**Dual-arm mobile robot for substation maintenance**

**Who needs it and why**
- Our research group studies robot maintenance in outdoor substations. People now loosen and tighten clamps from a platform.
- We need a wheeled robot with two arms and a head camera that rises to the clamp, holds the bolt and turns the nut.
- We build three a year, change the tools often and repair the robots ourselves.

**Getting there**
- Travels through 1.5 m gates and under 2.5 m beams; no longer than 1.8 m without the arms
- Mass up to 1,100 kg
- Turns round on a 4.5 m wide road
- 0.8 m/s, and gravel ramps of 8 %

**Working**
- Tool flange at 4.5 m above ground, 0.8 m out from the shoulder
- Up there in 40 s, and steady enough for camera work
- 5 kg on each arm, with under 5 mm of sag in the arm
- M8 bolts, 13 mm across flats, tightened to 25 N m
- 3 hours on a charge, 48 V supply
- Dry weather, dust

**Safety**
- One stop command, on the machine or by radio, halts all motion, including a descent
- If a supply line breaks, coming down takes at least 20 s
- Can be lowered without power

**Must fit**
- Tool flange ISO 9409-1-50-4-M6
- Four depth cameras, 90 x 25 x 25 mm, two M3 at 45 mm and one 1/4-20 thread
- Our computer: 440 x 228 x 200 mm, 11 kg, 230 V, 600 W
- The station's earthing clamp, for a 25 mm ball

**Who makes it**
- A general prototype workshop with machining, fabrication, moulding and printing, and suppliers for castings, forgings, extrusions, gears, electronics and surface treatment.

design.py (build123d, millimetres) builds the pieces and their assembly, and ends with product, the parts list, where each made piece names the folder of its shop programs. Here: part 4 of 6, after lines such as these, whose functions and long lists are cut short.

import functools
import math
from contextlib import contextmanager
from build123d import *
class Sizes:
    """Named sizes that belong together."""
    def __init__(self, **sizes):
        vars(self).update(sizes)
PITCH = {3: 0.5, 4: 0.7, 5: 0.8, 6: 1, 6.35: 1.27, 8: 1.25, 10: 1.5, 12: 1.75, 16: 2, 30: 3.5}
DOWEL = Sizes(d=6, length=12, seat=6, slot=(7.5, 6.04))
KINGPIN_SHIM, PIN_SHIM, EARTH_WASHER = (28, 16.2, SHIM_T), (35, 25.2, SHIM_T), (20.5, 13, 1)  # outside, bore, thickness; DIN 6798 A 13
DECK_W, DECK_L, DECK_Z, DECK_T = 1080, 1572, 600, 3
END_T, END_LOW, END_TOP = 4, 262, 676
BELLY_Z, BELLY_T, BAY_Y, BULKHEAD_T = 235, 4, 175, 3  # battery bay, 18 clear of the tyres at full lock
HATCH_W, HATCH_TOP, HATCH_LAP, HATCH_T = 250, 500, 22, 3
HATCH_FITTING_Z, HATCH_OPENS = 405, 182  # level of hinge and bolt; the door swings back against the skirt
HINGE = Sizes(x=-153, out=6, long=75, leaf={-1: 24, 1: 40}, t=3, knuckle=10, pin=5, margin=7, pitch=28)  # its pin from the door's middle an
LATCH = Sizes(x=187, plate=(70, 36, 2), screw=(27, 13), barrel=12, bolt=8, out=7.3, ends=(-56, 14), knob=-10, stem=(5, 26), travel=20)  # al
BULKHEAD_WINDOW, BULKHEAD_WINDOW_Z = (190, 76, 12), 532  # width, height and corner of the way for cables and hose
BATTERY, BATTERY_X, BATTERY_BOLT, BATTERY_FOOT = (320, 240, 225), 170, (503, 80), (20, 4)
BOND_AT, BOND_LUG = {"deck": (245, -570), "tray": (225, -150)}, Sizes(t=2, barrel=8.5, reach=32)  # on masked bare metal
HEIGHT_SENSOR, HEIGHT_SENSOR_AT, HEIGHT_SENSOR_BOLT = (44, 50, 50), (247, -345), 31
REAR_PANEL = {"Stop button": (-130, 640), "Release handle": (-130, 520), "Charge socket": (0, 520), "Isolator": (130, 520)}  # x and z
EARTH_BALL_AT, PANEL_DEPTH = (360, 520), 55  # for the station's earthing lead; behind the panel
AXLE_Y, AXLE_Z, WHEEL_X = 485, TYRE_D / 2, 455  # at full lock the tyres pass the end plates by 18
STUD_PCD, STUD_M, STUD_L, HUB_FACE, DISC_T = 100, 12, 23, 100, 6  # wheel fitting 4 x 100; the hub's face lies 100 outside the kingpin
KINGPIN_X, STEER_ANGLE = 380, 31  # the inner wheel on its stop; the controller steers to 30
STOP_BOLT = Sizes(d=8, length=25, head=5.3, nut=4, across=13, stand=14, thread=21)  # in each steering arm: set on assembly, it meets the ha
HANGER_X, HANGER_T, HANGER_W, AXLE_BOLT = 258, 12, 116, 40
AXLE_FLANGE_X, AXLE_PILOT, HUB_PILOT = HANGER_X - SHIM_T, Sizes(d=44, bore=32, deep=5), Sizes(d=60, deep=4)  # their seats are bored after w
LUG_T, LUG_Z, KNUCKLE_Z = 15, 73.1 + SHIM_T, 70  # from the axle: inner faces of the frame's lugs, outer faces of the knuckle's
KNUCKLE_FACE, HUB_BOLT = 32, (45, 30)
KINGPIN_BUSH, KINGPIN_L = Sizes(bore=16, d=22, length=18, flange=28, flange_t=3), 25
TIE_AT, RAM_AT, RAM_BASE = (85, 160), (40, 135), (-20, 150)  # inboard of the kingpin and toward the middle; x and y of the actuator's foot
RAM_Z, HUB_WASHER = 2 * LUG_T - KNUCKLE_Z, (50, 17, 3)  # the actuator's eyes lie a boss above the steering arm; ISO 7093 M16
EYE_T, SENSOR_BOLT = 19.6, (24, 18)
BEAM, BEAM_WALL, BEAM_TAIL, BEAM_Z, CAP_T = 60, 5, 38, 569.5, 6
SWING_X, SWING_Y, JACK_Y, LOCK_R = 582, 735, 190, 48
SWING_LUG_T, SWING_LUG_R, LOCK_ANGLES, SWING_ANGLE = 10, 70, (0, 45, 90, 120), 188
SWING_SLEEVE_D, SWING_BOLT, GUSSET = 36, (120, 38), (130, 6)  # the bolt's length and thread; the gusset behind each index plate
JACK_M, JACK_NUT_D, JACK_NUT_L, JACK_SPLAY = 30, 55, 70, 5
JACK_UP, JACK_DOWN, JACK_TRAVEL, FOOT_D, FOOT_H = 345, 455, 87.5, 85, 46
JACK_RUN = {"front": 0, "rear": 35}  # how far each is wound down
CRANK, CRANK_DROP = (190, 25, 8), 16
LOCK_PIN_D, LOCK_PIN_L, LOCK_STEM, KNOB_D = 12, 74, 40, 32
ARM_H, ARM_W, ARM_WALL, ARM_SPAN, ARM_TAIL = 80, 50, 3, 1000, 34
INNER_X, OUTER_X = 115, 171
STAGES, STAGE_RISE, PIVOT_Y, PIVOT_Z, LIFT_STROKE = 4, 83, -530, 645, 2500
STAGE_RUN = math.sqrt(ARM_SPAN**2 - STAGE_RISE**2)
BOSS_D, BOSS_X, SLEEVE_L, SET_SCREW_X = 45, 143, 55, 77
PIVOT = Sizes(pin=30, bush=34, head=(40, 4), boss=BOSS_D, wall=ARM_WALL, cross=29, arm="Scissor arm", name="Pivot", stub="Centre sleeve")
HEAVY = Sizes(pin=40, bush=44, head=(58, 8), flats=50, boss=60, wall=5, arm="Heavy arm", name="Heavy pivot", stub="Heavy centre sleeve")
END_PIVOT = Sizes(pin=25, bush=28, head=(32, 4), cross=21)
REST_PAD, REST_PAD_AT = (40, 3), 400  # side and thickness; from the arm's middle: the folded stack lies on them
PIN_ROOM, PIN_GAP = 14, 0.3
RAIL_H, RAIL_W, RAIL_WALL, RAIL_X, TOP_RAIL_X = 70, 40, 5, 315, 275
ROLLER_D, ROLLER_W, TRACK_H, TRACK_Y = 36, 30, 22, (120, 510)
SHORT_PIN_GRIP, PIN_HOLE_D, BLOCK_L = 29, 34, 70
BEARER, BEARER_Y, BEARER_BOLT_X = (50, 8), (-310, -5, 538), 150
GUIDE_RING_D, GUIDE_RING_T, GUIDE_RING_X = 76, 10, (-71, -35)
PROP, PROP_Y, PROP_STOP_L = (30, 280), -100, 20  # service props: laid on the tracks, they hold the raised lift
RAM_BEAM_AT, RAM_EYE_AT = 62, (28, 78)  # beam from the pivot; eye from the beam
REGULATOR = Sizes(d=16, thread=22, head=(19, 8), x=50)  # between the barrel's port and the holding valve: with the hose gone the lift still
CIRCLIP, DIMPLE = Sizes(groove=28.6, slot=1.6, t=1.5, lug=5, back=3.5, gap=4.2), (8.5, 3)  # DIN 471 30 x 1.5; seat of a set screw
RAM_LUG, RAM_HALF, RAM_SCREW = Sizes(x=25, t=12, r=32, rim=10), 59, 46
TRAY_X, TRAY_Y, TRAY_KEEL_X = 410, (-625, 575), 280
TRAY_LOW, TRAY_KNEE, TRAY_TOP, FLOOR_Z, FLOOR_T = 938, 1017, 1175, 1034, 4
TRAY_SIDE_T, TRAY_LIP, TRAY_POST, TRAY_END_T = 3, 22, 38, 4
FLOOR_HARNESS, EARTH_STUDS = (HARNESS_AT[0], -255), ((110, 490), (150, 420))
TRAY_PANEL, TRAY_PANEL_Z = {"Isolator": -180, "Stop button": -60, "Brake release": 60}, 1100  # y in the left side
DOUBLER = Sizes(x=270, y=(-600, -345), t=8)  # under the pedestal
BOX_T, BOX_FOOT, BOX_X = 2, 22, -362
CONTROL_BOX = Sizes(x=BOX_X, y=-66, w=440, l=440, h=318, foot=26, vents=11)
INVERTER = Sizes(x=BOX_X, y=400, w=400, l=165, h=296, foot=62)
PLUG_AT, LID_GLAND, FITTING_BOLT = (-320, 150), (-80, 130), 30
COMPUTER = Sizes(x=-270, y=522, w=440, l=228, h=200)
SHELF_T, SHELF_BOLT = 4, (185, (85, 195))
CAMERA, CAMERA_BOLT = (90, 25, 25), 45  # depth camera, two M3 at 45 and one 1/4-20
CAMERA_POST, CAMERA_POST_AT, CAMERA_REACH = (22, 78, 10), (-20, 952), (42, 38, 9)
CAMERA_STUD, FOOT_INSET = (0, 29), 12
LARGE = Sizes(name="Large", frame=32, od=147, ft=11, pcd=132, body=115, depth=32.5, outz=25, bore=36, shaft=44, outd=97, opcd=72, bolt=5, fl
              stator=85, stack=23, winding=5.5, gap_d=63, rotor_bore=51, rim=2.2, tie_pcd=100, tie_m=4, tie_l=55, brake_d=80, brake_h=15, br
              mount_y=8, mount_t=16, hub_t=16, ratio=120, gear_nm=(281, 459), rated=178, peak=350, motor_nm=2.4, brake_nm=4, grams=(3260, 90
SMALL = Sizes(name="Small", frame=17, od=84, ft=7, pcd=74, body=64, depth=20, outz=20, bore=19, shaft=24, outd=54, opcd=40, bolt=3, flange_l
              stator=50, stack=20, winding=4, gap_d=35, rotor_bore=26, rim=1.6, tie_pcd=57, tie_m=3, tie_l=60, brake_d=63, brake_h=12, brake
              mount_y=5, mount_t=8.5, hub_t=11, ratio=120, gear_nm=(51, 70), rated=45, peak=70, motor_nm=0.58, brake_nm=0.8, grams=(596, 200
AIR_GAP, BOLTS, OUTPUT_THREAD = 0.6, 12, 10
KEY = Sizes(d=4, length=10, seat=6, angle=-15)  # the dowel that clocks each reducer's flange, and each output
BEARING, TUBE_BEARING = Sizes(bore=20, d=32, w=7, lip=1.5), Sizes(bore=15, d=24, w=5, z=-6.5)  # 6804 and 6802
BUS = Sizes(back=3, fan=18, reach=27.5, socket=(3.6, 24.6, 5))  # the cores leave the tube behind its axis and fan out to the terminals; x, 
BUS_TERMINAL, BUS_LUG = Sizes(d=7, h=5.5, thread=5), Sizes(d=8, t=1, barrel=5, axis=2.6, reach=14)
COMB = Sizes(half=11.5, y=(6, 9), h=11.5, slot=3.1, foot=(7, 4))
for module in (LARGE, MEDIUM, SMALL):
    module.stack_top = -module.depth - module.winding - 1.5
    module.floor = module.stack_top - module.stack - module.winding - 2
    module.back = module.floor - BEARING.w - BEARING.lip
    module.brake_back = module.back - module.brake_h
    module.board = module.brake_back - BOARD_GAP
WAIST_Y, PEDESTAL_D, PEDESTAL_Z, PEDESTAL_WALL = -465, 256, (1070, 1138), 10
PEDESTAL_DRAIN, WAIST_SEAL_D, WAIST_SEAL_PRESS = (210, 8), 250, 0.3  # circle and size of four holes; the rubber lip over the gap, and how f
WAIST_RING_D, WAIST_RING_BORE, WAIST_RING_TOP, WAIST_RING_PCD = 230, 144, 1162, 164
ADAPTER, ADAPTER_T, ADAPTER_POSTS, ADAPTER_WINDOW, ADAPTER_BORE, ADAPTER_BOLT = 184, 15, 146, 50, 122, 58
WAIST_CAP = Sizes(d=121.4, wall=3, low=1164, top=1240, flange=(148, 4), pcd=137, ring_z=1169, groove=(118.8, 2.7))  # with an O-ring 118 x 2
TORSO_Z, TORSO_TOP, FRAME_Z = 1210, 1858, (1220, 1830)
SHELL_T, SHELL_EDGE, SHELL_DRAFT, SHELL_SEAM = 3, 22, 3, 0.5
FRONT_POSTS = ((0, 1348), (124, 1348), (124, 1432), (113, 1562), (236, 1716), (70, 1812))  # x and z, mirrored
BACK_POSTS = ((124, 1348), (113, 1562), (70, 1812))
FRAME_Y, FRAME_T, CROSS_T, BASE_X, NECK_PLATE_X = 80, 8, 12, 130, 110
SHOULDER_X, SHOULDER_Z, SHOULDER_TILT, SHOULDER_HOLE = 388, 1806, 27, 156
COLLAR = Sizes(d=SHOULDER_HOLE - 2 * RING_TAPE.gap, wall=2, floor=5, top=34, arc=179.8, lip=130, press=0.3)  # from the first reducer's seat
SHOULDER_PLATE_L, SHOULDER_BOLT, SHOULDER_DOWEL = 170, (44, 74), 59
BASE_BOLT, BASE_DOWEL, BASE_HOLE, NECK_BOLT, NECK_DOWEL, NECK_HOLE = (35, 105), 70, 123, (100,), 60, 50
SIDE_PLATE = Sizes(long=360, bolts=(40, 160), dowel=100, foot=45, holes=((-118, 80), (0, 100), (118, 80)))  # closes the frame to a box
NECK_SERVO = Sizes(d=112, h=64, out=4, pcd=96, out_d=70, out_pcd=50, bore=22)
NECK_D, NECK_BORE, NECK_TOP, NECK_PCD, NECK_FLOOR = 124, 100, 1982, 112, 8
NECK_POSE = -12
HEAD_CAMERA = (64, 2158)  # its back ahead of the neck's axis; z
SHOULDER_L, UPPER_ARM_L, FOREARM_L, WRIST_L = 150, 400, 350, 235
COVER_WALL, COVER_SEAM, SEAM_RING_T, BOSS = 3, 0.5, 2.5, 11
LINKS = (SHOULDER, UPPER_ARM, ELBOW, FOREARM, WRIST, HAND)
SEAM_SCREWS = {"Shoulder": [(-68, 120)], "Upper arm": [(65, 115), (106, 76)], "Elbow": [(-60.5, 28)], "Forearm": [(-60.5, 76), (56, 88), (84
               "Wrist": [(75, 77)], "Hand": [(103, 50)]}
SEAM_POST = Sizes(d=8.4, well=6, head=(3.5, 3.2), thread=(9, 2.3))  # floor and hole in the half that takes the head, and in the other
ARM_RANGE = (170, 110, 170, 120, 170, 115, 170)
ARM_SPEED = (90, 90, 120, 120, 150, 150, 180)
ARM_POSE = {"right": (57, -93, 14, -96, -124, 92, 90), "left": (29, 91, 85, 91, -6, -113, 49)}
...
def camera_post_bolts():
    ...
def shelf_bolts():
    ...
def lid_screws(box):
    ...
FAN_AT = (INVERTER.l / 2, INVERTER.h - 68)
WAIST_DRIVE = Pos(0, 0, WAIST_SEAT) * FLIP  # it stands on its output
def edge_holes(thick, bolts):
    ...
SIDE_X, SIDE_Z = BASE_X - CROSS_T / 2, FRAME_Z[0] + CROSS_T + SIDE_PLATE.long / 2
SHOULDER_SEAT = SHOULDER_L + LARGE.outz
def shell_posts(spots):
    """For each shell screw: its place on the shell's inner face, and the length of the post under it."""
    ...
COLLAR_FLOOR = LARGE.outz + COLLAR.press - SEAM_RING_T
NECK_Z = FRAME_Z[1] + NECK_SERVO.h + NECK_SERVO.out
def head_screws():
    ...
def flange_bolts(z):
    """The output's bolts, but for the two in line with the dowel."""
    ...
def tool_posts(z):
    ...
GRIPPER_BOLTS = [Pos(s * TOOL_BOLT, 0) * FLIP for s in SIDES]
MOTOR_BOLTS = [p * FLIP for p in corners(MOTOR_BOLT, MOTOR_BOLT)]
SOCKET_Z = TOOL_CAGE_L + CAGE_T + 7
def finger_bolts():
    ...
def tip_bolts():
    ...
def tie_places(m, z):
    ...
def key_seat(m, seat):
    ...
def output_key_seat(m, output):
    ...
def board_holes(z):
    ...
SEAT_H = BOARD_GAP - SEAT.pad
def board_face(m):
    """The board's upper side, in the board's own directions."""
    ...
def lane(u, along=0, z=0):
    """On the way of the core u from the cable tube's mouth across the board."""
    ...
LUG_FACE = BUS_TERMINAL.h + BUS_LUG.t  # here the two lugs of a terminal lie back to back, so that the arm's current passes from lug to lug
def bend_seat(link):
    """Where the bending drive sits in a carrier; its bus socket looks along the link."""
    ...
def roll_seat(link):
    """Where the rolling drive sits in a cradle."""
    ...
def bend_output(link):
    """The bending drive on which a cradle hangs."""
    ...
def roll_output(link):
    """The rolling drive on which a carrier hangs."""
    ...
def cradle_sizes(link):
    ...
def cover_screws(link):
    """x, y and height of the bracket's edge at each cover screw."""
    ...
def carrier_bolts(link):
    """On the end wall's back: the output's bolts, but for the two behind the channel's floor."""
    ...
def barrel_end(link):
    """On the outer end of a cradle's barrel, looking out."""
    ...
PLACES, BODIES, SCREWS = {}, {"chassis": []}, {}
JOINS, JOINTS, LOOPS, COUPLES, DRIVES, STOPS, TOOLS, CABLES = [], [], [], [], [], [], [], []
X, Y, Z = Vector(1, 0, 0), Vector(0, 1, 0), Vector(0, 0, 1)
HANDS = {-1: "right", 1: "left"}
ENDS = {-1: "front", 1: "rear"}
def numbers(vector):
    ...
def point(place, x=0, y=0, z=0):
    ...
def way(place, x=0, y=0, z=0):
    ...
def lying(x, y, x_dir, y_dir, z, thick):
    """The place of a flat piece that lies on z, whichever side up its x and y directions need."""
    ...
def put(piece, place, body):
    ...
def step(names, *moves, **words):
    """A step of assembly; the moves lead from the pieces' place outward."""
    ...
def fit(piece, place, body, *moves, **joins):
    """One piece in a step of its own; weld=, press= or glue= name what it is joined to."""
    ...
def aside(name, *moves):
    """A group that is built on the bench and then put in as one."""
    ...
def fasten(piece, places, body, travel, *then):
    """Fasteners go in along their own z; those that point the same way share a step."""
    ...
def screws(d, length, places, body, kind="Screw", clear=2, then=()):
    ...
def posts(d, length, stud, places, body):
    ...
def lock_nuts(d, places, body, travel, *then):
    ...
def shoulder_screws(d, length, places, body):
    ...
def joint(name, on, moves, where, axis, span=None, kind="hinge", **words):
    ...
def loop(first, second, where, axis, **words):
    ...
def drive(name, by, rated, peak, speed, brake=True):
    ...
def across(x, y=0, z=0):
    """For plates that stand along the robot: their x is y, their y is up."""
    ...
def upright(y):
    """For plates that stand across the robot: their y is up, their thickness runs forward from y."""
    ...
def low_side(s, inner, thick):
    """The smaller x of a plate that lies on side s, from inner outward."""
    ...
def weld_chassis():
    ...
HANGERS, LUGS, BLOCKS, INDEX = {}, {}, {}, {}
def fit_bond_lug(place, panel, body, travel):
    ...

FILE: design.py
def fit_chassis_units():
    body = "chassis"
    for spot in DECK_HOLES:
        fit("Deck grommet", Pos(*spot, DECK_Z - DECK_T), body, 20 * Z)
    for e, piece in ((-1, "Drive controller"), (1, "Power unit")):
        place = at((0, e * (BAY_Y + BULKHEAD_T), 0), -e * X, e * Y)
        fit("Bulkhead grommet", place * Pos(0, BULKHEAD_WINDOW_Z, -BULKHEAD_T), body, e * 20 * Y, -360 * Z)
        fit(piece, place, body, e * 12 * Y, -330 * Z)
        screws(8, 20, [place * Pos(x, z, 5) for x, z in unit_bolts()], body)
        lock_nuts(8, [place * Pos(x, z, -BULKHEAD_T) * FLIP for x, z in unit_bolts()], body, 120, 740 * X)
    for piece, (x, z) in REAR_PANEL.items():
        fit(piece, facing((x, DECK_L / 2 + END_T, z), Y), body, 70 * Y)
        fit("Panel nut", facing((x, DECK_L / 2, z), -Y), body, -PANEL_DEPTH * Y, (60 if z > DECK_Z else -330) * Z)
    x, z = EARTH_BALL_AT
    outer, inner, washer = facing((x, DECK_L / 2 + END_T, z), Y), facing((x, DECK_L / 2, z), -Y), Pos(0, 0, EARTH_WASHER[2])
    fit("Earth washer", outer, body, 10 * Y)  # both bite on bare, masked faces of the rear plate, which is welded to the deck
    fit("Earthing ball", outer * washer, body, 30 * Y)
    fit("Earth washer", inner, body, -25 * Y, -330 * Z)
    fasten("Earth nut", [inner * washer], body, 25, -330 * Z)
    fit_bond_lug(at((*BOND_AT["deck"], DECK_Z), -Y, Z), DECK_T, body, 20)
    fit("Height sensor", Pos(*HEIGHT_SENSOR_AT, DECK_Z), body, 90 * Z)
    screws(3, 6, [Pos(x, y, DECK_Z + 3) for x, y in HEIGHT_SENSOR_BOLTS], body)
    for s in SIDES:
        place = at((s * (RAIL_X - RAIL_WALL - PROP[0] / 2), PROP_Y, PIVOT_Z - PIN_RISE + PROP_RISE), Y, -s * X)
        fit("Service prop", place, body, -s * 50 * X)
        screws(5, 35, [place * Pos(0, 0, PROP[0] / 2)], body, clear=15)


def close_battery_bay():
    body = "chassis"
    for s in SIDES:
        place, bolts = at((s * BATTERY_X, 0, BELLY_Z), s * X, Z), [Pos(s * BATTERY_BOLT[0], j * BATTERY_BOLT[1], BELLY_Z) for j in SIDES]
        fit("Traction battery", place, body, s * 420 * X)
        screws(8, 20, [p * Pos(0, 0, BATTERY_FOOT[1]) for p in bolts], body)
        lock_nuts(8, [p * Pos(0, 0, -BELLY_T) * FLIP for p in bolts], body, 20)
        fit_hatch(s)


def fit_hatch(s):
    place, door, latch = at((s * DECK_W / 2, 0, 0), s * Y, s * X), f"{HANDS[s]} hatch", f"{HANDS[s]} hatch bolt"
    with aside(door, s * 20 * X):
        fit("Hatch", place, door)
        step([put("Hinge leaf", place, "chassis"), put("Hatch leaf", place, door)], s * 20 * X)
        screws(4, 8, [place * Pos(x, y, HATCH_T + HINGE.t) for x, y in hinge_screws(1)], door, "Button")
    screws(4, 8, [place * Pos(x, y, HINGE.t) for x, y in hinge_screws(-1)], "chassis", "Button")
    unit = [put("Hatch bolt", place, latch), put("Hatch bolt case", place, "chassis")]
    step(unit, s * 20 * X)
    screws(4, 8, [place * Pos(x, y, LATCH.plate[2]) for x, y in latch_screws()], "chassis", "Button")
    joint(latch, "chassis", latch, (place * LATCH_AXIS).position, s * Y, (0, LATCH.travel), "slide")
    STOPS.extend({"joint": latch, "at": end, "between": unit} for end in (0, LATCH.travel))
    joint(door, "chassis", door, point(place, HINGE.x, HATCH_FITTING_Z, HINGE.out), -Z, (0, HATCH_OPENS), holds_by="hand",
          after={latch: LATCH.travel, **{f"{end} {HANDS[s]} outrigger": LOCK_ANGLES[2] for end in ENDS.values()}})


def steering():
    """The actuator's travel each way, until the inner wheel stands at STEER_ANGLE."""
    def pin(arm, angle):
        return KINGPIN_X - arm[0] * cos(angle) - arm[1] * sin(angle), arm[1] * cos(angle) - arm[0] * sin(angle)

    def spare(outer):
        x, y = pin(TIE_AT, -outer)
        return abs(math.dist(pin(TIE_AT, STEER_ANGLE), (-x, y)) - 2 * (KINGPIN_X - TIE_AT[0]))

    outer = min((k / 200 for k in range(200 * STEER_ANGLE)), key=spare)
    return [math.dist(pin(RAM_AT, angle), RAM_BASE) - STEER_RAM_L for angle in (STEER_ANGLE, -outer)]


WHEELS, STEERING = [], {}


def fit_axle(e):
    end, middle = ENDS[e], -e * Y
    axle = at((0, e * AXLE_Y, AXLE_Z), -e * X, Z)
    stops = {}
    hubs = {s: at((s * KINGPIN_X, e * AXLE_Y, AXLE_Z), Z, s * X) for s in SIDES}
    case = put("Transaxle", axle, "chassis")
    outputs = {s: put("Transaxle output", hubs[s], f"{end} {HANDS[s]} shaft") for s in SIDES}
    step([case, *outputs.values()], -330 * Z)
    rod, barrel, ram = (f"{end} {part}" for part in ("tie rod", "actuator", "steering"))
    foot, head = point(axle, *RAM_BASE, RAM_Z), point(axle, KINGPIN_X - RAM_AT[0], RAM_AT[1], RAM_Z)
    STEERING[e] = at(foot, head - foot, Z)
    by = [put("Steering actuator", STEERING[e], barrel), put("Steering rod", STEERING[e], ram)]
    step(by, 45 * middle, -120 * Z)
    shoulder_screws(12, 20, [Pos(foot)], "chassis")
    for s in SIDES:
        corner, hub, out = f"{end} {HANDS[s]}", hubs[s], s * X
        knuckle, wheel, shaft, cross = (f"{corner} {part}" for part in ("knuckle", "wheel", "shaft", "cross"))
        flange_at = hub * Pos(0, 0, AXLE_FLANGE_X - KINGPIN_X)
        fit("Axle shim", flange_at, "chassis", -160 * Z)
        fit("Axle pilot", flange_at, "chassis", 30 * out, press=HANGERS[s, e])
        screws(10, 30, [hub * p for p in corners(AXLE_BOLT, AXLE_BOLT, HANGER_X + HANGER_T - KINGPIN_X)], "chassis")
        for up in SIDES:
            fit("Kingpin bush", facing(hub.position + up * LUG_Z * Z, up * Z), "chassis", -up * 25 * Z, 60 * out, press=LUGS[s, e, up > 0])
        inner, stub = put("Half shaft", hub, shaft), put("Stub axle", hub * Rot(0, 0, 90), wheel)
        step([inner, put("Joint cross", hub, cross), stub], 220 * out)
        JOINS.append([inner, outputs[s], "press"])  # a plunging spline: the hub alone locates the shaft along its axis
        with aside(knuckle, 200 * out):
            plate = fit("Knuckle plate", hub * Pos(0, 0, KNUCKLE_FACE), knuckle)
            for piece, z in (("Knuckle lug", KNUCKLE_Z - LUG_T), ("Steering arm", -KNUCKLE_Z)):
                arm = fit(piece, lying(s * KINGPIN_X, e * AXLE_Y, out, middle, AXLE_Z + z, LUG_T), knuckle, -20 * out, weld=plate)
            if s == -e:
                fit("Steering boss", Pos(head - LUG_T * Z), knuckle, 20 * Z, weld=arm)
            seat = PLACES["Steering arm"][-1] * stop_seat()
            with aside(f"{corner} stop", STOP_BOLT.length * way(seat, z=1)):
                stops[s] = fit("Stop bolt", seat * Pos(0, 0, STOP_BOLT.stand - STOP_BOLT.head), knuckle)
                fit("Stop nut", seat, knuckle, STOP_BOLT.length * way(seat, z=-1))
            flange = put("Hub", hub, wheel)
            step([put("Hub bearing", hub, knuckle), flange], 20 * out)
            screws(10, 30, [hub * p * FLIP for p in hub_bolts(KNUCKLE_FACE)], knuckle)
        JOINS.append([stub, flange, "press"])  # a spline, drawn home by the hub nut
        for up in SIDES:
            fit("Kingpin shim", facing(hub.position + up * KNUCKLE_Z * Z, up * Z), knuckle, -60 * middle)
        kingpins = shoulder_screws(16, KINGPIN_L, [facing(hub.position + up * KNUCKLE_Z * Z, up * Z) for up in (1, -1)], knuckle)
        fit("Hub washer", hub * Pos(0, 0, HUB_FACE + 9), wheel, 30 * out)
        lock_nuts(16, [hub * Pos(0, 0, HUB_FACE + 9 + HUB_WASHER[2])], wheel, 30)
        if s == -e:
            fit("Steering magnet", Pos(hub.position + (KNUCKLE_Z + KINGPIN_L + SHOULDER_SCREWS[16][1]) * Z), knuckle, 10 * Z, glue=kingpins[0])
            place = at(hub.position + (LUG_Z + LUG_T) * Z, out, Z)
            fit("Steering encoder", place, "chassis", 25 * Z, 200 * out)
            screws(5, 16, [place * Pos(-SENSOR_BOLT[0], j * SENSOR_BOLT[1], 5) for j in SIDES], "chassis", clear=40, then=[250 * out])
        joint(knuckle, "chassis", knuckle, hub.position, Z, (-STEER_ANGLE - 1, STEER_ANGLE + 1))
        joint(wheel, knuckle, wheel, hub.position, X)
        joint(shaft, "chassis", shaft, hub.position, X)
        joint(cross, shaft, cross, hub.position, Z, (-STEER_ANGLE - 2, STEER_ANGLE + 2))
        loop(cross, wheel, hub.position + 21 * Y, Y)
        drive(shaft, [case, outputs[s]], 100, 250, 225)  # one motor and one brake serve both wheels through the differential, which locks when parked: each is listed with half
    near, far = (f"{end} {HANDS[s]} knuckle" for s in (-e, e))
    tie = [point(axle, i * (KINGPIN_X - TIE_AT[0]), TIE_AT[1], -KNUCKLE_Z) for i in (1, -1)]
    fit("Tie rod", axle * Pos(0, TIE_AT[1], -KNUCKLE_Z) * FLIP, rod, -40 * Z)
    for body, pin in zip((near, far), tie):
        shoulder_screws(12, 20, [facing(pin, -Z)], body)
    shoulder_screws(12, 20, [Pos(head)], near)
    joint(rod, near, rod, tie[0], Z, (-STEER_ANGLE - 15, STEER_ANGLE + 15))
    loop(rod, far, tie[1], Z)
    joint(barrel, "chassis", barrel, foot, Z, (-10, 10))
    joint(ram, barrel, ram, head, (head - foot).normalized(), steering(), "slide")
    loop(ram, near, head, Z)
    STOPS.extend({"joint": ram, "at": round(lock, 2), "between": [stops[s], HANGERS[s, e]]} for s, lock in zip((-e, e), steering()))
    drive(ram, by, 2500, 4000, 45)  # the brake is its self-locking screw
    for s in SIDES:
        wheel = f"{end} {HANDS[s]} wheel"
        place = hubs[s] * Pos(0, 0, WHEEL_X - KINGPIN_X)
        tyre = put("Tyre", place, wheel)
        step([put("Rim", place, wheel), tyre], s * 200 * X)
        fasten("Wheel nut", [hubs[s] * p for p in wheel_studs(HUB_FACE + DISC_T)], wheel, 35)
        WHEELS.append([wheel, tyre])


def fit_outrigger(s, e):
    name = f"{ENDS[e]} {HANDS[s]}"
    beam, pin, jack, crank = (f"{name} {part}" for part in ("outrigger", "lock", "jack", "crank"))
    place = at((s * SWING_X, e * SWING_Y, BEAM_Z), -e * Y, Z)
    nut = at((s * SWING_X, e * JACK_Y, BEAM_Z), e * Y, (-s * sin(JACK_SPLAY), 0, cos(JACK_SPLAY)))
    spindle = nut * Pos(0, 0, -JACK_RUN[ENDS[e]])
    plumb, handle = way(nut, z=1), at(point(spindle, JACK_M / 2, 0, JACK_UP - CRANK_DROP), -Z, e * Y)
    with aside(beam, s * 150 * X):
        first = fit("Outrigger beam", place, beam)
        fit("Swing sleeve", place, beam, 70 * Z, weld=first)
        cap = fit("Beam cap", at(point(place, BEAM_L), Z, -e * Y), beam, -e * 20 * Y, weld=first)
        collar = fit("Jack nut", nut, beam, -e * 20 * Y, weld=cap)
        screw = fit("Jack screw", spindle, jack, -(JACK_UP + 50) * plumb)
        foot = fit("Jack foot", spindle * Pos(0, 0, 20 - JACK_DOWN - FOOT_H), jack, -30 * plumb)  # it swivels on a ball end
        fit("Crank", handle * Pos(0, 0, 1), crank, e * 20 * Y)
        shoulder_screws(10, 10, [handle], jack)
    fasten("Swing bolt", [Pos(s * SWING_X, e * SWING_Y, DECK_Z + SWING_LUG_T)], "chassis", SWING_BOLT[0] + 15)
    lock_nuts(16, [Pos(s * SWING_X, e * SWING_Y, BEAM_Z - BEAM / 2 - SWING_LUG_T) * FLIP], "chassis", 45)
    seat = place * Pos(LOCK_R, 0, BEAM / 2)
    lock = fit("Lock pin", seat, pin, (LOCK_PIN_L + 5) * Z)
    fit("Ball knob", seat * Pos(0, 0, LOCK_STEM), pin, 20 * Z)
    joint(beam, "chassis", beam, place.position, s * e * Z, (0, SWING_ANGLE), holds_by=[lock, INDEX[s, e]])
    joint(pin, beam, pin, seat.position, Z, (0, LOCK_PIN_L + 5), "slide", loose=True)
    down, up = (360 * (JACK_RUN[ENDS[e]] + run) / PITCH[JACK_M] for run in (-JACK_TRAVEL, JACK_DOWN - 20 - JACK_NUT_L / 2))
    joint(jack, beam, jack, nut.position, plumb, (down, up), "screw", pitch=PITCH[JACK_M])  # down, the foot meets the ground; the crank keeps the screw in its nut
    STOPS.append({"joint": jack, "at": round(up, 2), "between": [foot, collar]})
    joint(crank, jack, crank, handle.position, Y, holds_by="hand")


def pivot(level, rear=False):
    return Vector(0, PIVOT_Y + STAGE_RUN * rear, PIVOT_Z + level * STAGE_RISE)


TO_FRONT = (pivot(1) - pivot(0, True)).normalized()
RAM_BEAMS = {2: at(pivot(1, True) + RAM_BEAM_AT * TO_FRONT, TO_FRONT, -X), 3: at(pivot(3) - RAM_BEAM_AT * TO_FRONT, -TO_FRONT, -X)}


def ram_ends():
    return [point(beam, RAM_EYE_AT[0], -RAM_EYE_AT[1]) for beam in RAM_BEAMS.values()]


def ram_barrel():
    foot, head = ram_ends()
    return at(foot, X, head - foot)


def stage_size(k):
    return HEAVY if k == 2 else PIVOT


def fit_lift():
    top_rise = STAGE_RISE + LIFT_STROKE / STAGES
    swing = math.degrees(math.asin(top_rise / ARM_SPAN) - math.asin(STAGE_RISE / ARM_SPAN)) + 0.5
    (foot, head), barrel = ram_ends(), ram_barrel()
    thrust, to_rear, to_front, by = way(barrel, z=1), (pivot(1, True) - pivot(0)).normalized(), TO_FRONT, []
    for s in SIDES:
        fit("Block bush", facing(pivot(0) + s * (RAIL_X - RAIL_W) * X, s * X), "chassis", -s * 40 * X, press=BLOCKS[s, 0])
        fit("Track roller", facing(pivot(0, True) + s * (RAIL_X - RAIL_W) * X, s * X), "inner 1", -s * 40 * X)

    def pin(size, centre, s, screw_way, body, head_x=PIN_X, screw_x=SET_SCREW_X):
        fit("End pin" if size is END_PIVOT else f"{size.name} pin", facing(centre + s * head_x * X, s * X), body, s * (head_x - screw_x + 20) * X)
        screws(8, 10, [facing(centre + s * screw_x * X + (groove_d(size) / 2 + 10) * screw_way, screw_way)], body, "Grub")

    def end_pins(centre, half, screw_way, body):
        for s in SIDES:
            fit("Pin shim", facing(centre + s * half * X, s * X), body, 45 * screw_way)
            pin(END_PIVOT, centre, s, screw_way, body, half + END_GAP + ROLLER_W + PIN_GAP, half - SHORT_PIN_GRIP)

    def outer_arm(k, s, body, welded_to=(), free=(0, 1, 2)):
        """An outer arm with its sleeves, at the front (0), the middle (1) and the rear (2)."""
        places = [pivot(k - 1), (pivot(k - 1) + pivot(k, True)) / 2, pivot(k, True)]
        sizes, middle = (PIVOT, stage_size(k), PIVOT), at(places[1] + s * OUTER_X * X, to_rear, X.cross(to_rear))
        arm = fit(stage_size(k).arm, middle, body, *([s * 140 * X] if welded_to else []), weld=welded_to)
        seats = [(sizes[i].name, facing(places[i] + s * OUTER_X * X, X)) for i in free]
        return Sizes(arm=arm, middle=middle, out=s * 60 * X, seats=[(name, place, fit(f"{name} sleeve", place, body, s * 60 * X, weld=arm)) for name, place in seats])

    def dress(k, arms, body):
        """Bushes and rest pads go on after welding and painting."""
        for a in arms:
            for name, place, seat in a.seats:
                fit(f"{name} bush", place, body, a.out, press=seat)
            for e in SIDES if k < STAGES else ():
                fit("Rest pad", a.middle * Pos(e * REST_PAD_AT, 0, ARM_H / 2), body, 10 * Z, glue=a.arm)

    def ram_beam(k, arms):
        beam, eye, body = RAM_BEAMS[k], foot if k == 2 else head, f"inner {k}"
        with aside(f"{body} beam", 170 * way(beam, y=-1)):
            box = fit("Ram beam", at(beam.position, X, way(beam, y=1)), body, weld=arms)
            for s in SIDES:
                lug = fit("Ram lug", beam * Pos(0, 0, low_side(-s, RAM_LUG.x, RAM_LUG.t)), body, s * 90 * X, weld=box)
                fit("Ram sleeve", at(eye, way(beam, y=-1), s * X), body, s * 30 * X, weld=lug)

    def ram_pin(k):
        out, eye, body = way(RAM_BEAMS[k], y=-1), foot if k == 2 else head, f"inner {k}"
        place = at(eye, out, X)
        fit("Ram pin", place, body, 280 * X)
        fit("Circlip", place * Pos(0, 0, CLIP_Z - CIRCLIP.slot), body, -10 * X)
        screws(8, 10, [place * p * Pos(0, 0, 10 - DIMPLE[1]) for p in ram_dimples()], body, "Grub")

    def outer(k, s):
        return f"outer {k}" if k in (1, STAGES) else f"outer {k} {HANDS[s]}"

    def scissor(k, inner, front, middle, rear):
        """One stage: its inner frame, its outer arms, and the pins at which they cross."""
        with aside(inner, *[6.5 * Z, 60 * to_front] * (k == 3), 260 * Z):
            tubes = [fit("Top tube" if k == STAGES else "Cross tube", at(front, -Y, X), inner)]
            if k == 2:
                for x in GUIDE_RING_X[::-1]:
                    fit("Guide ring", facing(front + x * X, X), inner, -130 * X, weld=tubes[0])
            for s in SIDES:
                arm = fit(stage_size(k).arm, at(middle + s * INNER_X * X, to_front, to_front.cross(X)), inner, s * 200 * X, weld=tubes[0])
                tubes.append(arm)
                if k in RAM_BEAMS:
                    fit(stage_size(k).stub, at(middle, Z, s * X), inner, s * 100 * X, weld=arm)
            fit("Base tube" if k == 1 else "Cross tube", at(rear, Y, X), inner, 450 * X, weld=tubes[1:])
            if k in RAM_BEAMS:
                ram_beam(k, tubes[1:])
            else:
                fit("Cross tube", at(middle, Z, X), inner, 450 * X, weld=tubes[1:])
            if k == 2:
                with aside("cylinder", 90 * thrust, 220 * way(barrel, y=1)):
                    by.extend([put("Lift cylinder", barrel, "cylinder"), put("Lift rod", at(head, X, thrust), "lift")])
                    step(by)
                    fasten("Lowering regulator", [barrel * REGULATOR_SEAT], "cylinder", REGULATOR.thread + 2)
                ram_pin(k)
        if k == 3:
            ram_pin(k)
        if k in (1, STAGES):
            with aside(outer(k, 1), (-85 if k == 1 else 85) * to_rear, 200 * Z):
                cross = fit("Base tube", at(pivot(0), -Y, X), outer(k, 1)) if k == 1 else fit("Top tube", at(pivot(k, True), Y, X), outer(k, 1))
                dress(k, [outer_arm(k, s, outer(k, s), [cross], (1, 2) if k == 1 else (0, 1)) for s in SIDES], outer(k, 1))
        else:
            for s in SIDES:
                with aside(outer(k, s), s * 70 * X):
                    dress(k, [outer_arm(k, s, outer(k, s))], outer(k, s))
        for s in SIDES:
            pin(stage_size(k), middle, s, Z, inner)

    for k in range(1, STAGES + 1):
        inner, front, rear = f"inner {k}", pivot(k), pivot(k - 1, True)
        middle = (front + rear) / 2
        if k == 1:
            with aside("first stage", 200 * Z):
                scissor(k, inner, front, middle, rear)
            end_pins(rear, BASE_HALF, Y, inner)
            end_pins(pivot(0), BASE_HALF, -Y, outer(1, 1))
            joint(outer(1, 1), "chassis", outer(1, 1), pivot(0), X, (0, swing))
            joint(inner, outer(1, 1), inner, middle, X, (-2 * swing, 0))
            loop("chassis", inner, rear, X, type="slot", along=[0, 1, 0])
            continue
        scissor(k, inner, front, middle, rear)
        for s in SIDES:
            pin(PIVOT, rear, s, Y, inner)
            pin(PIVOT, pivot(k - 1), s, -Y, f"inner {k - 1}")
        joint(inner, outer(k - 1, -1), inner, rear, X, (-2 * swing, 0))
        if outer(k - 1, 1) != outer(k - 1, -1):
            loop(outer(k - 1, 1), inner, rear, X)
        for body in dict.fromkeys(outer(k, s) for s in SIDES):
            joint(body, inner, body, middle, X, (0, 2 * swing))
            loop(f"inner {k - 1}", body, pivot(k - 1), X)

    front, rear, rail_z = pivot(STAGES), pivot(STAGES, True), pivot(STAGES).Z + PIN_RISE
    with aside("top frame", 120 * Z):
        bearers, blocks = [], {}
        for s in SIDES:
            with aside(f"{HANDS[s]} top rail", *([-20 * Z] if bearers else [])):
                channel = fit(f"{HANDS[s].title()} top rail", at((s * TOP_RAIL_X, 0, rail_z), -s * Y, -Z), "tray", weld=bearers)
                fit("Track", at((s * (TOP_RAIL_X - RAIL_W + ROLLER_W / 2), 0, front.Z + ROLLER_D / 2), Y, Z), "tray", -s * 40 * X, weld=channel)
                blocks[s] = fit("Pivot block", at(front + low_side(s, TOP_RAIL_X - RAIL_W, ROLLER_W) * X, -Y, X), "tray", -s * 40 * X, weld=channel)
            bearers = bearers or [fit("Bearer", Pos(0, y, rail_z + RAIL_H / 2), "tray", 20 * Z, weld=channel) for y in BEARER_Y]
        for s in SIDES:
            fit("Block bush", facing(front + s * (TOP_RAIL_X - RAIL_W) * X, s * X), "tray", -s * 40 * X, press=blocks[s])
    for s in SIDES:
        fit("Track roller", facing(rear + s * (TOP_RAIL_X - RAIL_W) * X, s * X), outer(STAGES, 1), 90 * Y)
    end_pins(front, TOP_HALF, -Y, f"inner {STAGES}")
    end_pins(rear, TOP_HALF, Y, outer(STAGES, 1))
    joint("tray", f"inner {STAGES}", "tray", front, X, (0, swing))
    loop("tray", outer(STAGES, 1), rear, X, type="slot", along=[0, 1, 0])
    joint("cylinder", "inner 2", "cylinder", foot, X, (-14, 0))
    joint("lift", "cylinder", "lift", head, thrust, (0, ram_length(top_rise) - ram_length(STAGE_RISE)), "slide")
    loop("lift", "inner 3", head, X)
    drive("lift", by, 43000, 46000, 20)  # 140 bar, relief at 150; the brake is the holding valve on the barrel, which its solenoid or the release handle opens


def fit_key(place, body, holder):
    """A dowel, pressed into the hole that goes down from a place."""
    fit("Joint dowel", place * Pos(0, 0, -KEY.seat), body, 10 * way(place, z=1), press=holder)


def fit_module(m, name, seat, output, fixed, moving, holder):
    """Builds a joint module in its place, and screws it down on its holder by its flange."""
    rotor, size, back, rear = f"{name} rotor", m.name, way(seat, z=-1), Pos(0, 0, m.brake_back)
    face = seat * board_face(m)
    terminals = [face * lane(u, BUS.reach) for u in CORES[::2]]
    fit_key(*key_seat(m, seat), fixed, holder)
    with aside(f"{name} module", (15 - m.board) * -back):
        case, disc, shaft_in = put(f"{size} reducer", seat, fixed), put(f"{size} reducer output", output, moving), put(f"{size} reducer input", seat, rotor)
        step([case, disc, shaft_in])
        shaft = fit(f"{size} rotor shaft", seat, rotor, 15 * back, press=shaft_in)
        magnets = fit(f"{size} rotor", seat, rotor, 70 * back, glue=shaft)
        with aside(f"{name} motor", 75 * back):
            cup = fit(f"{size} motor housing", seat, fixed)
            ring = seat * Pos(0, 0, m.floor - BEARING.w)
            outer, inner = put("Bearing outer ring", ring, fixed), put("Bearing inner ring", ring, rotor)
            step([outer, inner], -55 * back)
            stator = fit(f"{size} stator", seat, fixed, -45 * back, glue=cup)
        step([put(f"{size} brake", seat, fixed), put(f"{size} brake disc", seat, rotor)], 25 * back)
        screws(m.tie_m, m.tie_l, [seat * p * FLIP for p in tie_places(m, m.back - m.brake_flange)], fixed)
        hub = fit("Encoder hub", seat * rear, rotor, 15 * back, glue=shaft)
        sink = fit("Board seat", seat * rear * FLIP, fixed, 15 * back)
        fit("Motor encoder ring", seat * rear, rotor, 10 * back, glue=hub)
        ring = seat * rear * Pos(0, 0, TUBE_BEARING.z)
        tube_outer, tube_inner = put("Tube bearing outer ring", ring, rotor), put("Tube bearing inner ring", ring, moving)
        step([tube_outer, tube_inner], 10 * back)
        liner = fit(f"{size} cable tube", output, moving, (m.outz + 10 - m.board) * back, glue=[disc, tube_inner])
        fit("Output encoder ring", output * rear, moving, 10 * back, glue=liner)
        for angle in (0, 180):
            fit("Thermal pad", seat * rear * FLIP * Pos(0, 0, SEAT_H) * Rot(0, 0, angle), fixed, 10 * back, glue=sink)
        with aside(f"{name} board", 10 * back):
            board = fit("Drive board", seat * Pos(0, 0, m.board) * FLIP, fixed)
            JOINS.extend([post, board, "solder"] for post in fasten("Bus terminal", terminals, fixed, 10))
        fit("Cable comb", face, fixed, 15 * back)
        screws(3, 16, [face * board_holes(0)[0]], fixed)
        screws(3, 20, [face * p for p in board_holes(COMB.foot[1])[1:]], fixed)
        lugs = (FLIP,) if name == "waist" else (FLIP, Pos())
        for side in lugs:
            step([put("Bus lug", p * Pos(0, 0, LUG_FACE) * side, fixed) for p in terminals], 15 * back)
        screws(3, 4 + len(lugs), [p * Pos(0, 0, BUS_TERMINAL.h + len(lugs) * BUS_LUG.t) for p in terminals], fixed)
    screws(m.bolt, m.flange_l, [seat * p for p in circle_of(m.pcd, BOLTS, m.ft)], fixed, clear=25)
    JOINS.extend([[outer, cup, "glue"], [inner, shaft, "press"], [tube_outer, hub, "glue"]])
    joint(rotor, fixed, rotor, seat.position, -back)
    COUPLES.append({"follows": rotor, "drive": name, "ratio": -m.ratio, "between": [shaft_in, disc], "unit": True})
    return Sizes(case=case, by=[stator, magnets])


def output_screws(m, output, body, clear=2):
    screws(m.bolt, m.out_l, [output * p for p in circle_of(m.opcd, BOLTS, m.outz + m.hub_t)], body, clear=clear)


WAIST_MODULE = Pos(0, WAIST_Y) * WAIST_DRIVE
CAMERA_MOUNT = upright(TRAY_Y[0]) * Pos(*CAMERA_POST_AT) * Pos(*CAMERA_STUD, CAMERA_POST[2])


def tray_camera():
    return CAMERA_MOUNT * Pos(CAMERA_REACH[0], CAMERA_REACH[2] + CAMERA[1] / 2, CAMERA_REACH[1] - 12)


def fit_tray():
    body, waist, seat = "tray", Pos(0, WAIST_Y), WAIST_MODULE
    with aside("tray", 10 * Z, 50 * Y, 200 * Z):
        floor = fit("Tray floor", Pos(0, 0, FLOOR_Z - FLOOR_T), body)
        fit("Floor doubler", Pos(0, 0, FLOOR_Z - FLOOR_T - DOUBLER.t), body, -20 * Z, weld=floor)
        sides = [fit("Left tray side" if s > 0 else "Tray side", at((0, s * TRAY_INSIDE[s > 0] * s, 0), s * X, -s * Y), body, s * 140 * X, weld=floor) for s in SIDES]
        fit("Tray front", upright(TRAY_INSIDE[0]), body, -20 * Y, weld=[floor, *sides])
        back = fit("Tray back", upright(TRAY_Y[1]), body, 20 * Y, weld=[floor, *sides])
        shelf_at = Pos(COMPUTER.x, COMPUTER.y, TRAY_LOW - SHELF_T)
        shelf = fit("Computer shelf", shelf_at, body, -20 * Z, weld=back)
        for x in (COMPUTER.x + 90, COMPUTER.x + COMPUTER.w - 90):
            fit("Shelf gusset", across(x, TRAY_Y[1], TRAY_LOW), body, 20 * (Y + Z), weld=[back, shelf])
        with aside("waist", 30 * Z):
            ring = fit("Waist ring", waist, "torso")
            module = fit_module(LARGE, "waist", seat, seat, "torso", body, ring)
            with aside("pedestal", -60 * Z):
                fit_key(*output_key_seat(LARGE, seat), body, fit("Pedestal", waist, body))
            output_screws(LARGE, seat, body)
            fit("Waist seal", waist * Pos(0, 0, PEDESTAL_Z[1] - WAIST_SEAL_PRESS), "torso", 30 * Z, glue=ring)
        screws(8, 25, [p * FLIP for p in pedestal_bolts(FLOOR_Z - FLOOR_T - DOUBLER.t)], body)
        fit("Floor grommet", Pos(*FLOOR_HARNESS, FLOOR_Z - FLOOR_T), body, 20 * Z)
        fit_bond_lug(at((*BOND_AT["tray"], FLOOR_Z - FLOOR_T), Y, -Z), FLOOR_T, body, 20)
        for piece, y in TRAY_PANEL.items():
            fit(piece, facing((TRAY_X, y, TRAY_PANEL_Z), X), body, 70 * X)
            fit("Panel nut", facing((TRAY_X - TRAY_SIDE_T, y, TRAY_PANEL_Z), -X), body, -PANEL_DEPTH * X, 100 * Z)
    joint("waist", body, "torso", seat.position, Z, (-90, 90))
    drive("waist", module.by, LARGE.rated, LARGE.peak, 30)
    screws(8, 12, [Pos(x, y, FLOOR_Z) for x, y in TRAY_BOLTS], body)
    step([put("Computer", shelf_at, body), put("Computer panel", shelf_at, body)], 280 * Y)
    screws(6, 12, [shelf_at * Pos(x, y, SHELF_T) for x, y in shelf_bolts()], body)
    post = upright(TRAY_Y[0]) * Pos(*CAMERA_POST_AT)
    fit("Camera post", post, body, -20 * Y)
    screws(4, 14, [upright(TRAY_Y[0]) * Pos(x, z, CAMERA_POST[2]) for x, z in camera_post_bolts()], body)
    fit("Camera mount", CAMERA_MOUNT, body, -15 * Y)
    fit_camera(tray_camera(), body, 15 * Z)


def fit_camera(place, body, move):
    step([put("Depth camera", place, body), put("Camera glass", place, body)], move)


def fit_earth(place):
    fit("Earth terminal", place, "tray", 20 * Z)
    screws(4, 8, [place * Pos(0, 0, 0.8)], "tray")


LID_EARTH = Pos(CONTROL_BOX.x, CONTROL_BOX.y, FLOOR_Z + CONTROL_BOX.h) * Pos(*lid_screws(CONTROL_BOX)[2]) * Rot(0, 0, 180)

def fit_boxes():
    """Each hood lifts off over its wired unit, and its lid comes off alone for fuses and plugs."""
    body = "tray"
    for name, (centre, unit) in UNITS.items():
        fit(name, Pos(*centre, FLOOR_Z), body, 160 * Z)
        screws(4, 8, [Pos(x, y, FLOOR_Z + 3) for x, y in unit_ears(centre, unit)], body)
    for name, (box, _) in zip(("Fuse box", "Battery box", "Control box"), BOXES):
        corner = Pos(box.x, box.y, FLOOR_Z)
        halves = (corner, corner * Pos(box.w, box.l) * Rot(0, 0, 180))
        with aside(name.lower(), 340 * Z):
            first = fit(f"{name} wall", halves[0], body)
            second = fit(f"{name} wall", halves[1], body, 30 * (X + Y), weld=first)
            for half, wall in zip(halves, (first, second)):
                JOINS.extend([nut, wall, "press"] for nut in fasten("Clinch nut", [half * Pos(x, y, box.h - 2 * BOX_T) * FLIP for x, y in lid_screws(box)[:2]], body, box.h))
                fit("Box grommet", half * at((0, box.l / 2, 0), Y, X), body, -80 * Z)
        screws(4, 8, [Pos(x, y, FLOOR_Z + BOX_T) for x, y in box_feet(box)], body)
        lid, spots = corner * Pos(0, 0, box.h - BOX_T), [corner * Pos(x, y, box.h) for x, y in lid_screws(box)]
        if box is CONTROL_BOX:
            with aside("control box lid", 30 * Z):
                fit(f"{name} lid", lid, body)
                for piece, spot in (("Mains socket", PLUG_AT), ("Conduit elbow", LID_GLAND)):
                    bolts = [Pos(spot[0], spot[1] + s * FITTING_BOLT, FLOOR_Z + box.h) for s in SIDES]
                    fit(piece, Pos(*spot, FLOOR_Z + box.h), body, 20 * Z)
                    screws(4, 14, [p * Pos(0, 0, 6) for p in bolts], body)
                    lock_nuts(4, [p * Pos(0, 0, -BOX_T) * FLIP for p in bolts], body, 15)
            fit_earth(LID_EARTH)
            del spots[2]
        else:
            fit(f"{name} lid", lid, body, 20 * Z)
        screws(4, 8, spots, body, "Button")
    corner = Pos(INVERTER.x, INVERTER.y, FLOOR_Z)
    fan = corner * at((0, *FAN_AT), Y, -X)
    step([put("Inverter", corner, body), put("Inverter fan", fan, body), put("Fan guard", fan, body)], 320 * Z)
    screws(4, 8, [Pos(x, y, FLOOR_Z + 3) for x, y in box_feet(INVERTER)], body)
    for stud in EARTH_STUDS:
        fit_earth(Pos(*stud, FLOOR_Z))


def shoulder(s):
    """The middle of the shoulder, with x along the first axis."""
    return Pos(s * SHOULDER_X, WAIST_Y, SHOULDER_Z) * Rot(0, 0, 0 if s > 0 else 180) * Rot(0, -SHOULDER_TILT, 0)


def shoulder_seat(s):
    return shoulder(s) * at((-SHOULDER_SEAT, 0, 0), Z, X)


def torso_side(e):
    """For the front (-1) and the back (1) of the torso."""
    return at((0, WAIST_Y, 0), -e * X, e * Y)


HOLDERS = {}  # for each arm, the plate or bracket that takes its next drive
COLLARS = {}


def fix_edge(e, plate, place, thick, bolts, dowel):
    """Dowels and screws through the front (-1) or the back (1) frame plate into a cross plate."""
    def on_side(spots):
        return [p for p in (place * p for p in edge_holes(thick, spots)) if e * way(p, z=1).Y > 0]

    JOINS.extend([pin, plate, "press"] for pin in fasten("Dowel", [p * Pos(0, 0, -DOWEL.seat) for p in on_side([dowel])], "torso", DOWEL.length + FRAME_T))
    screws(6, 16, [p * Pos(0, 0, FRAME_T) for p in on_side(bolts)], "torso", "Button")


def fit_torso_frame():
    body, waist = "torso", Pos(0, WAIST_Y)
    foot, base = waist * Pos(0, 0, WAIST_RING_TOP), waist * Pos(0, 0, FRAME_Z[0])
    fit("Waist adapter", foot, body, 70 * Z)
    screws(8, 25, [foot * p for p in circle_of(WAIST_RING_PCD, 4, ADAPTER_T)], body)
    plates, edges = [("Torso base", base, CROSS_T, BASE_BOLT, BASE_DOWEL)], []
    plates += [("Side plate", waist * at((s * (BASE_X - CROSS_T), 0, SIDE_Z), Z, s * X), CROSS_T, SIDE_PLATE.bolts, SIDE_PLATE.dowel) for s in SIDES]
    plates += [("Shoulder plate", shoulder_seat(s) * Pos(0, 0, -LARGE.mount_t), LARGE.mount_t, SHOULDER_BOLT, SHOULDER_DOWEL) for s in SIDES]
    with aside("torso frame", 30 * Z):
        fit("Frame plate", torso_side(1) * Pos(0, 0, FRAME_Y), body)
        for piece, place, *sizes in plates:
            edges.append((fit(piece, place, body, -170 * Y), place, *sizes))
            fix_edge(1, *edges[-1])
        screws(6, 25, [base * p * FLIP for p in corners(SIDE_X, SIDE_PLATE.foot)], body, "Button")
        fit("Frame plate", torso_side(-1) * Pos(0, 0, FRAME_Y), body, -20 * Y)
        for edge in edges:
            fix_edge(-1, *edge)
    HOLDERS.update(zip(SIDES, (edge[0] for edge in edges[-2:])))
    screws(8, 25, [base * p for p in corners(ADAPTER_BOLT, ADAPTER_BOLT, CROSS_T)], body)
    with aside("waist cap", 680 * Z):
        fit("Waist cap", waist, body)
        fit("Waist O-ring", waist * Pos(0, 0, WAIST_CAP.ring_z), body, -10 * Z)
    screws(4, 12, [base * p for p in circle_of(WAIST_CAP.pcd, 4, CROSS_T + WAIST_CAP.flange[1])], body)
    top = waist * Pos(0, 0, FRAME_Z[1])
    with aside("neck plate", 20 * Z):
        plate = fit("Neck plate", top * Pos(0, 0, -CROSS_T), body)
        by = [put("Neck servo", top, body), put("Neck output", top * Rot(0, 0, NECK_POSE), "head")]
        step(by, 20 * Z)
        fit("Neck tape", waist * Pos(0, 0, TORSO_TOP + 1), body, 60 * Z, glue=by[0])
        screws(5, 20, [top * p * FLIP for p in circle_of(NECK_SERVO.pcd, 4, -CROSS_T, 45)], body)
    for e in SIDES:
        fix_edge(e, plate, top * Pos(0, 0, -CROSS_T), CROSS_T, NECK_BOLT, NECK_DOWEL)
    joint("neck", body, "head", top.position, Z, (-80 - NECK_POSE, 80 - NECK_POSE))
    drive("neck", by, 5, 12, 18, False)


def fit_shells():
    for s in SIDES:
        seats = [shoulder_seat(s) * Rot(0, 0, angle) for angle in (-90, 90)]
        halves = [fit("Collar sleeve", seat, "torso", 90 * way(seat, y=1), glue=COLLARS[s]) for seat in seats]
        foam = put("Collar tape", seats[0] * Pos(0, 0, COLLAR.top), "torso")
        step([foam], in_place="wound")
        JOINS.extend([foam, half, "glue"] for half in halves)
    for e, piece, spots in ((-1, "Chest shell", FRONT_POSTS), (1, "Back shell", BACK_POSTS)):
        side, found = torso_side(e), shell_posts(spots)
        for length in sorted({n for _, n in found}):
            posts(4, length, 6, [side * place * Pos(0, 0, -length) for place, n in found if n == length], "torso")
        shell = fit(piece, side, "torso", e * 170 * Y)
        screws(4, 8, [side * place * Pos(0, 0, SHELL_T) for place, _ in found], "torso", "Button")
        if e < 0:
            fit("Torso tape", side, "torso", 170 * Y, glue=shell)


HEAD_AXIS = Pos(0, WAIST_Y) * Rot(0, 0, NECK_POSE)


def fit_head():
    body, axis = "head", HEAD_AXIS
    fit("Neck", axis, body, 20 * Z)
    screws(5, 16, [axis * p for p in circle_of(NECK_SERVO.out_pcd, 4, NECK_Z + NECK_FLOOR)], body)
    fit("Chin", axis, body, 30 * Z)
    screws(4, 12, [axis * p for p in circle_of(NECK_PCD, 4, NECK_TOP + 4, 45)], body)
    camera = axis * at((0, -HEAD_CAMERA[0], HEAD_CAMERA[1]), X, -Y)
    fit_camera(camera, body, -30 * Y)
    screws(3, 10, [camera * Pos(s * CAMERA_BOLT / 2, 0, -6) * FLIP for s in SIDES], body)
    fit("Crown", axis, body, 90 * Z)
    fasten("Tapping screw", [axis * p for p in head_screws()], body, 12)


def link_places(s):
    angles, place, places = ARM_POSE[HANDS[s]], shoulder(s), []
    for k, length in enumerate((0, UPPER_ARM_L, FOREARM_L)):
        places.append(place * Pos(length, 0, 0) * Rot(angles[2 * k], 0, 0) * Rot(0, 0, 180))
        place = places[-1] * Rot(0, angles[2 * k + 1], 0) * Rot(0, 0, 180)
        places.append(place)
    return places + [place * Pos(WRIST_L, 0, 0) * Rot(angles[6], 0, 0) * at((0, 0, 0), Y, X)]


def arm_bodies(s):
    return ["torso", *(f"{HANDS[s]} {link.name.lower()}" for link in LINKS), f"{HANDS[s]} tool"]


def module_places(s, k):
    """Module, seat and output of the arm's axis k, from 0."""
    places, link = link_places(s), LINKS[min(k, 5)]
    if k % 2:
        return link.bend, places[k - 1] * bend_seat(LINKS[k - 1]), places[k] * bend_output(link)
    seat = places[k - 1] * roll_seat(LINKS[k - 1]) if k else shoulder_seat(s)
    return link.roll, seat, places[k] * (Pos(0, 0, -SMALL.outz) if k == 6 else roll_output(link))


def fit_cover(link, place, side, body, first=False):
    cover = fit(f"{link.name} cover {'A' if side > 0 else 'B'}", place, body, (link.rows[0][3] + 5) * way(place, z=side))
    if first:
        fit(f"{link.name} tape", place, body, (link.rows[0][3] + 5) * way(place, z=-side), glue=cover)
    screws(3, 8, [place * facing((x, y, side * (z + 3)), (0, 0, side)) for x, y, z in cover_screws(link)], body)
    if not first:
        fasten("Tapping screw", [place * Pos(x, y, SEAM_POST.head[0]) for x, y in SEAM_SCREWS[link.name]], body, link.rows[0][3] + 10)


def fit_axis(s, k):
    """Axis k of an arm, and the link that it moves."""
    name, bodies, places = f"{HANDS[s]} J{k + 1}", arm_bodies(s), link_places(s)
    (m, seat, output), fixed, moving, angle = module_places(s, k), bodies[k], bodies[k + 1], ARM_POSE[HANDS[s]][k]
    module = fit_module(m, name, seat, output, fixed, moving, HOLDERS[s])
    forward = way(seat, z=1)
    if k % 2:
        for side in SIDES:
            fit_cover(LINKS[k - 1], places[k - 1], side, fixed, side < 0)
    elif k:
        fit_cover(LINKS[k - 1], places[k - 1], -near_side(s, k - 1), fixed)
    if k == 6:
        fit("Wrist cap", seat * Pos(0, 0, m.outz - 1.5 - SEAM_RING_T), fixed, 10 * forward, glue=module.case)
    else:
        link, place = LINKS[k], places[k]
        if k:
            fit(f"{m.name} seam ring", seat * Pos(0, 0, (m.mount_y if k % 2 else 2.5) - SEAM_RING_T / 2), fixed, 30 * forward, glue=module.case)
        else:
            COLLARS[s] = fit("Shoulder collar", seat, fixed, 30 * forward, glue=module.case)
            fit("Shoulder lip", seat * Pos(0, 0, COLLAR_FLOOR), fixed, 30 * forward, glue=COLLARS[s])
        with aside(moving, 30 * forward):
            HOLDERS[s] = fit(f"{link.name} bracket", place, moving)
            fit_key(*output_key_seat(m, output), moving, HOLDERS[s])
            if k % 2:
                fit_cover(link, place, near_side(s, k), moving, True)
        if k % 2:
            output_screws(m, output, moving, link.rows[0][2] - cradle_sizes(link).high + 2)  # in through the barrel's end
            fit(f"{link.name} cap", place * barrel_end(link), moving, m.od * way(place, z=-near_side(s, k)))
        else:
            screws(m.bolt, m.out_l, [place * p for p in carrier_bolts(link)], moving)
    turn = -1 if k % 2 else 1
    joint(name, fixed, moving, seat.position, forward, (-ARM_RANGE[k] - turn * angle, ARM_RANGE[k] - turn * angle))
    drive(name, module.by, m.rated, m.peak, ARM_SPEED[k])


def near_side(s, k):
    """The side of link k that looks toward the link before it."""
    places = link_places(s)
    return 1 if way(places[k], z=1).dot(way(places[k - 1], x=1)) > 0 else -1


def tool_top(s):
    return link_places(s)[6] * Pos(0, 0, FLANGE.h + TOOL_BASE_H + TOOL_POST_L[HANDS[s]] + TOOL_PLATE_T)


def fit_tool(s):
    body, face = f"{HANDS[s]} tool", link_places(s)[6]
    out = way(face, z=1)
    with aside(f"{body} flange", 10 * out):
        flange = fit("Tool flange", face, body)
        fit_key(*output_key_seat(SMALL, face * Pos(0, 0, -SMALL.outz)), body, flange)
    screws(SMALL.bolt, SMALL.out_l, [face * p for p in flange_bolts(SMALL.hub_t)], body)
    fit("Dowel", face * Pos(0, FLANGE.pcd / 2, FLANGE.h - DOWEL.seat), body, 10 * out, press=flange)
    base = face * Pos(0, 0, FLANGE.h)
    holder = fit("Tool base", base, body, 15 * out)
    screws(6, 25, [base * p for p in circle_of(FLANGE.pcd, 4, 14, 45)], body)
    posts(5, TOOL_POST_L[HANDS[s]], 8, [base * p for p in tool_posts(TOOL_BASE_H)], body)
    top = tool_top(s)
    plate = top * Pos(0, 0, -TOOL_PLATE_T)
    with aside(f"{body} head", 40 * out):
        fit("Tool plate", plate, body)
        fit_camera(top * Pos(0, TOOL_CAMERA_Y, 0), body, 10 * out)
        screws(3, 10, [plate * Pos(j * CAMERA_BOLT / 2, TOOL_CAMERA_Y) * FLIP for j in SIDES], body)
        if s < 0:
            jaws = {j: top * Rot(0, 0, 90 - 90 * j) * Pos(JAW_X, 0, GRIPPER[2]) for j in SIDES}
            case = put("Gripper", top, body)
            slides = {j: put("Gripper jaw", jaws[j], f"finger {2 - (j < 0)}") for j in SIDES}
            step([case, *slides.values()], 10 * out)
            screws(4, 12, [plate * p for p in GRIPPER_BOLTS], body)
        else:
            case, spindle = put("Tool motor", top, body), put("Tool spindle", top, "spindle")
            step([case, spindle], 40 * out)
            screws(3, 10, [plate * p for p in MOTOR_BOLTS], body)
    if s < 0:
        screws(5, 14, [top * p for p in tool_posts(0)], body)
        for j, jaw in jaws.items():
            name, place = f"finger {2 - (j < 0)}", jaw * at((JAW[0] / 2, 0, 1), Y, X)
            with aside(name, 20 * way(jaw, x=1), 70 * out):
                finger = fit("Finger", place, name)
                for layer in range(PAD_LAYERS):
                    fit("Finger pad", jaw * Pos(JAW[0] / 2, 0, JAW[2] - 6.8 + layer * PAD[1]), name, -10 * way(jaw, x=1), glue=finger)
                fit("Spanner tip" if j < 0 else "Keeper tip", jaw * Pos(JAW[0] / 2, 0, TIP.z), name, -10 * way(jaw, x=1))
                screws(4, 16, [place * Pos(y, z, FINGER_T) for y, z in tip_bolts()], name)
            screws(4, 16, [place * Pos(y, z, FINGER_T) for y, z in finger_bolts()], name)
            joint(name, body, name, jaw.position, way(jaw, x=1), (-JAW_TRAVEL, JAW_TRAVEL), "slide")
            drive(name, [case, slides[j]], 140, 140, 40)  # one self-locking servo moves both jaws
    else:
        posts(5, TOOL_CAGE_L, 14, [top * p for p in tool_posts(0)], body)
        fit("Cage plate", top * Pos(0, 0, TOOL_CAGE_L), body, 35 * out)
        screws(5, 14, [top * p for p in tool_posts(TOOL_CAGE_L + CAGE_T)], body)
        fit("Socket", top * Pos(0, 0, SOCKET_Z), "spindle", 20 * out, press=spindle)  # a square drive with a ball detent
        joint("spindle", body, "spindle", top.position, out)
        drive("spindle", [case, spindle], 12, 30, 360, False)  # M8 of grade 8.8 takes 25 N m
    TOOLS.append({"on": holder, "at": numbers(point(face, z=200)), "payload_kg": 5})


def lay_out():
    weld_chassis()
    fit_chassis_units()
    for e in SIDES:
        fit_axle(e)
    fit_lift()
    close_battery_bay()
    for s in SIDES:
        for e in SIDES:
            fit_outrigger(s, e)
    fit_tray()
    fit_boxes()
    fit_torso_frame()
    for s in SIDES:
        fit_axis(s, 0)
    for s in SIDES:
        fit_axis(s, 1)
    fit_shells()
    fit_head()
    for s in SIDES:
        for k in range(2, 7):
            fit_axis(s, k)
        fit_tool(s)
    lay_cables()


# ================================================================ cables
EARTH_WIRE = "#8fae1b rubber"
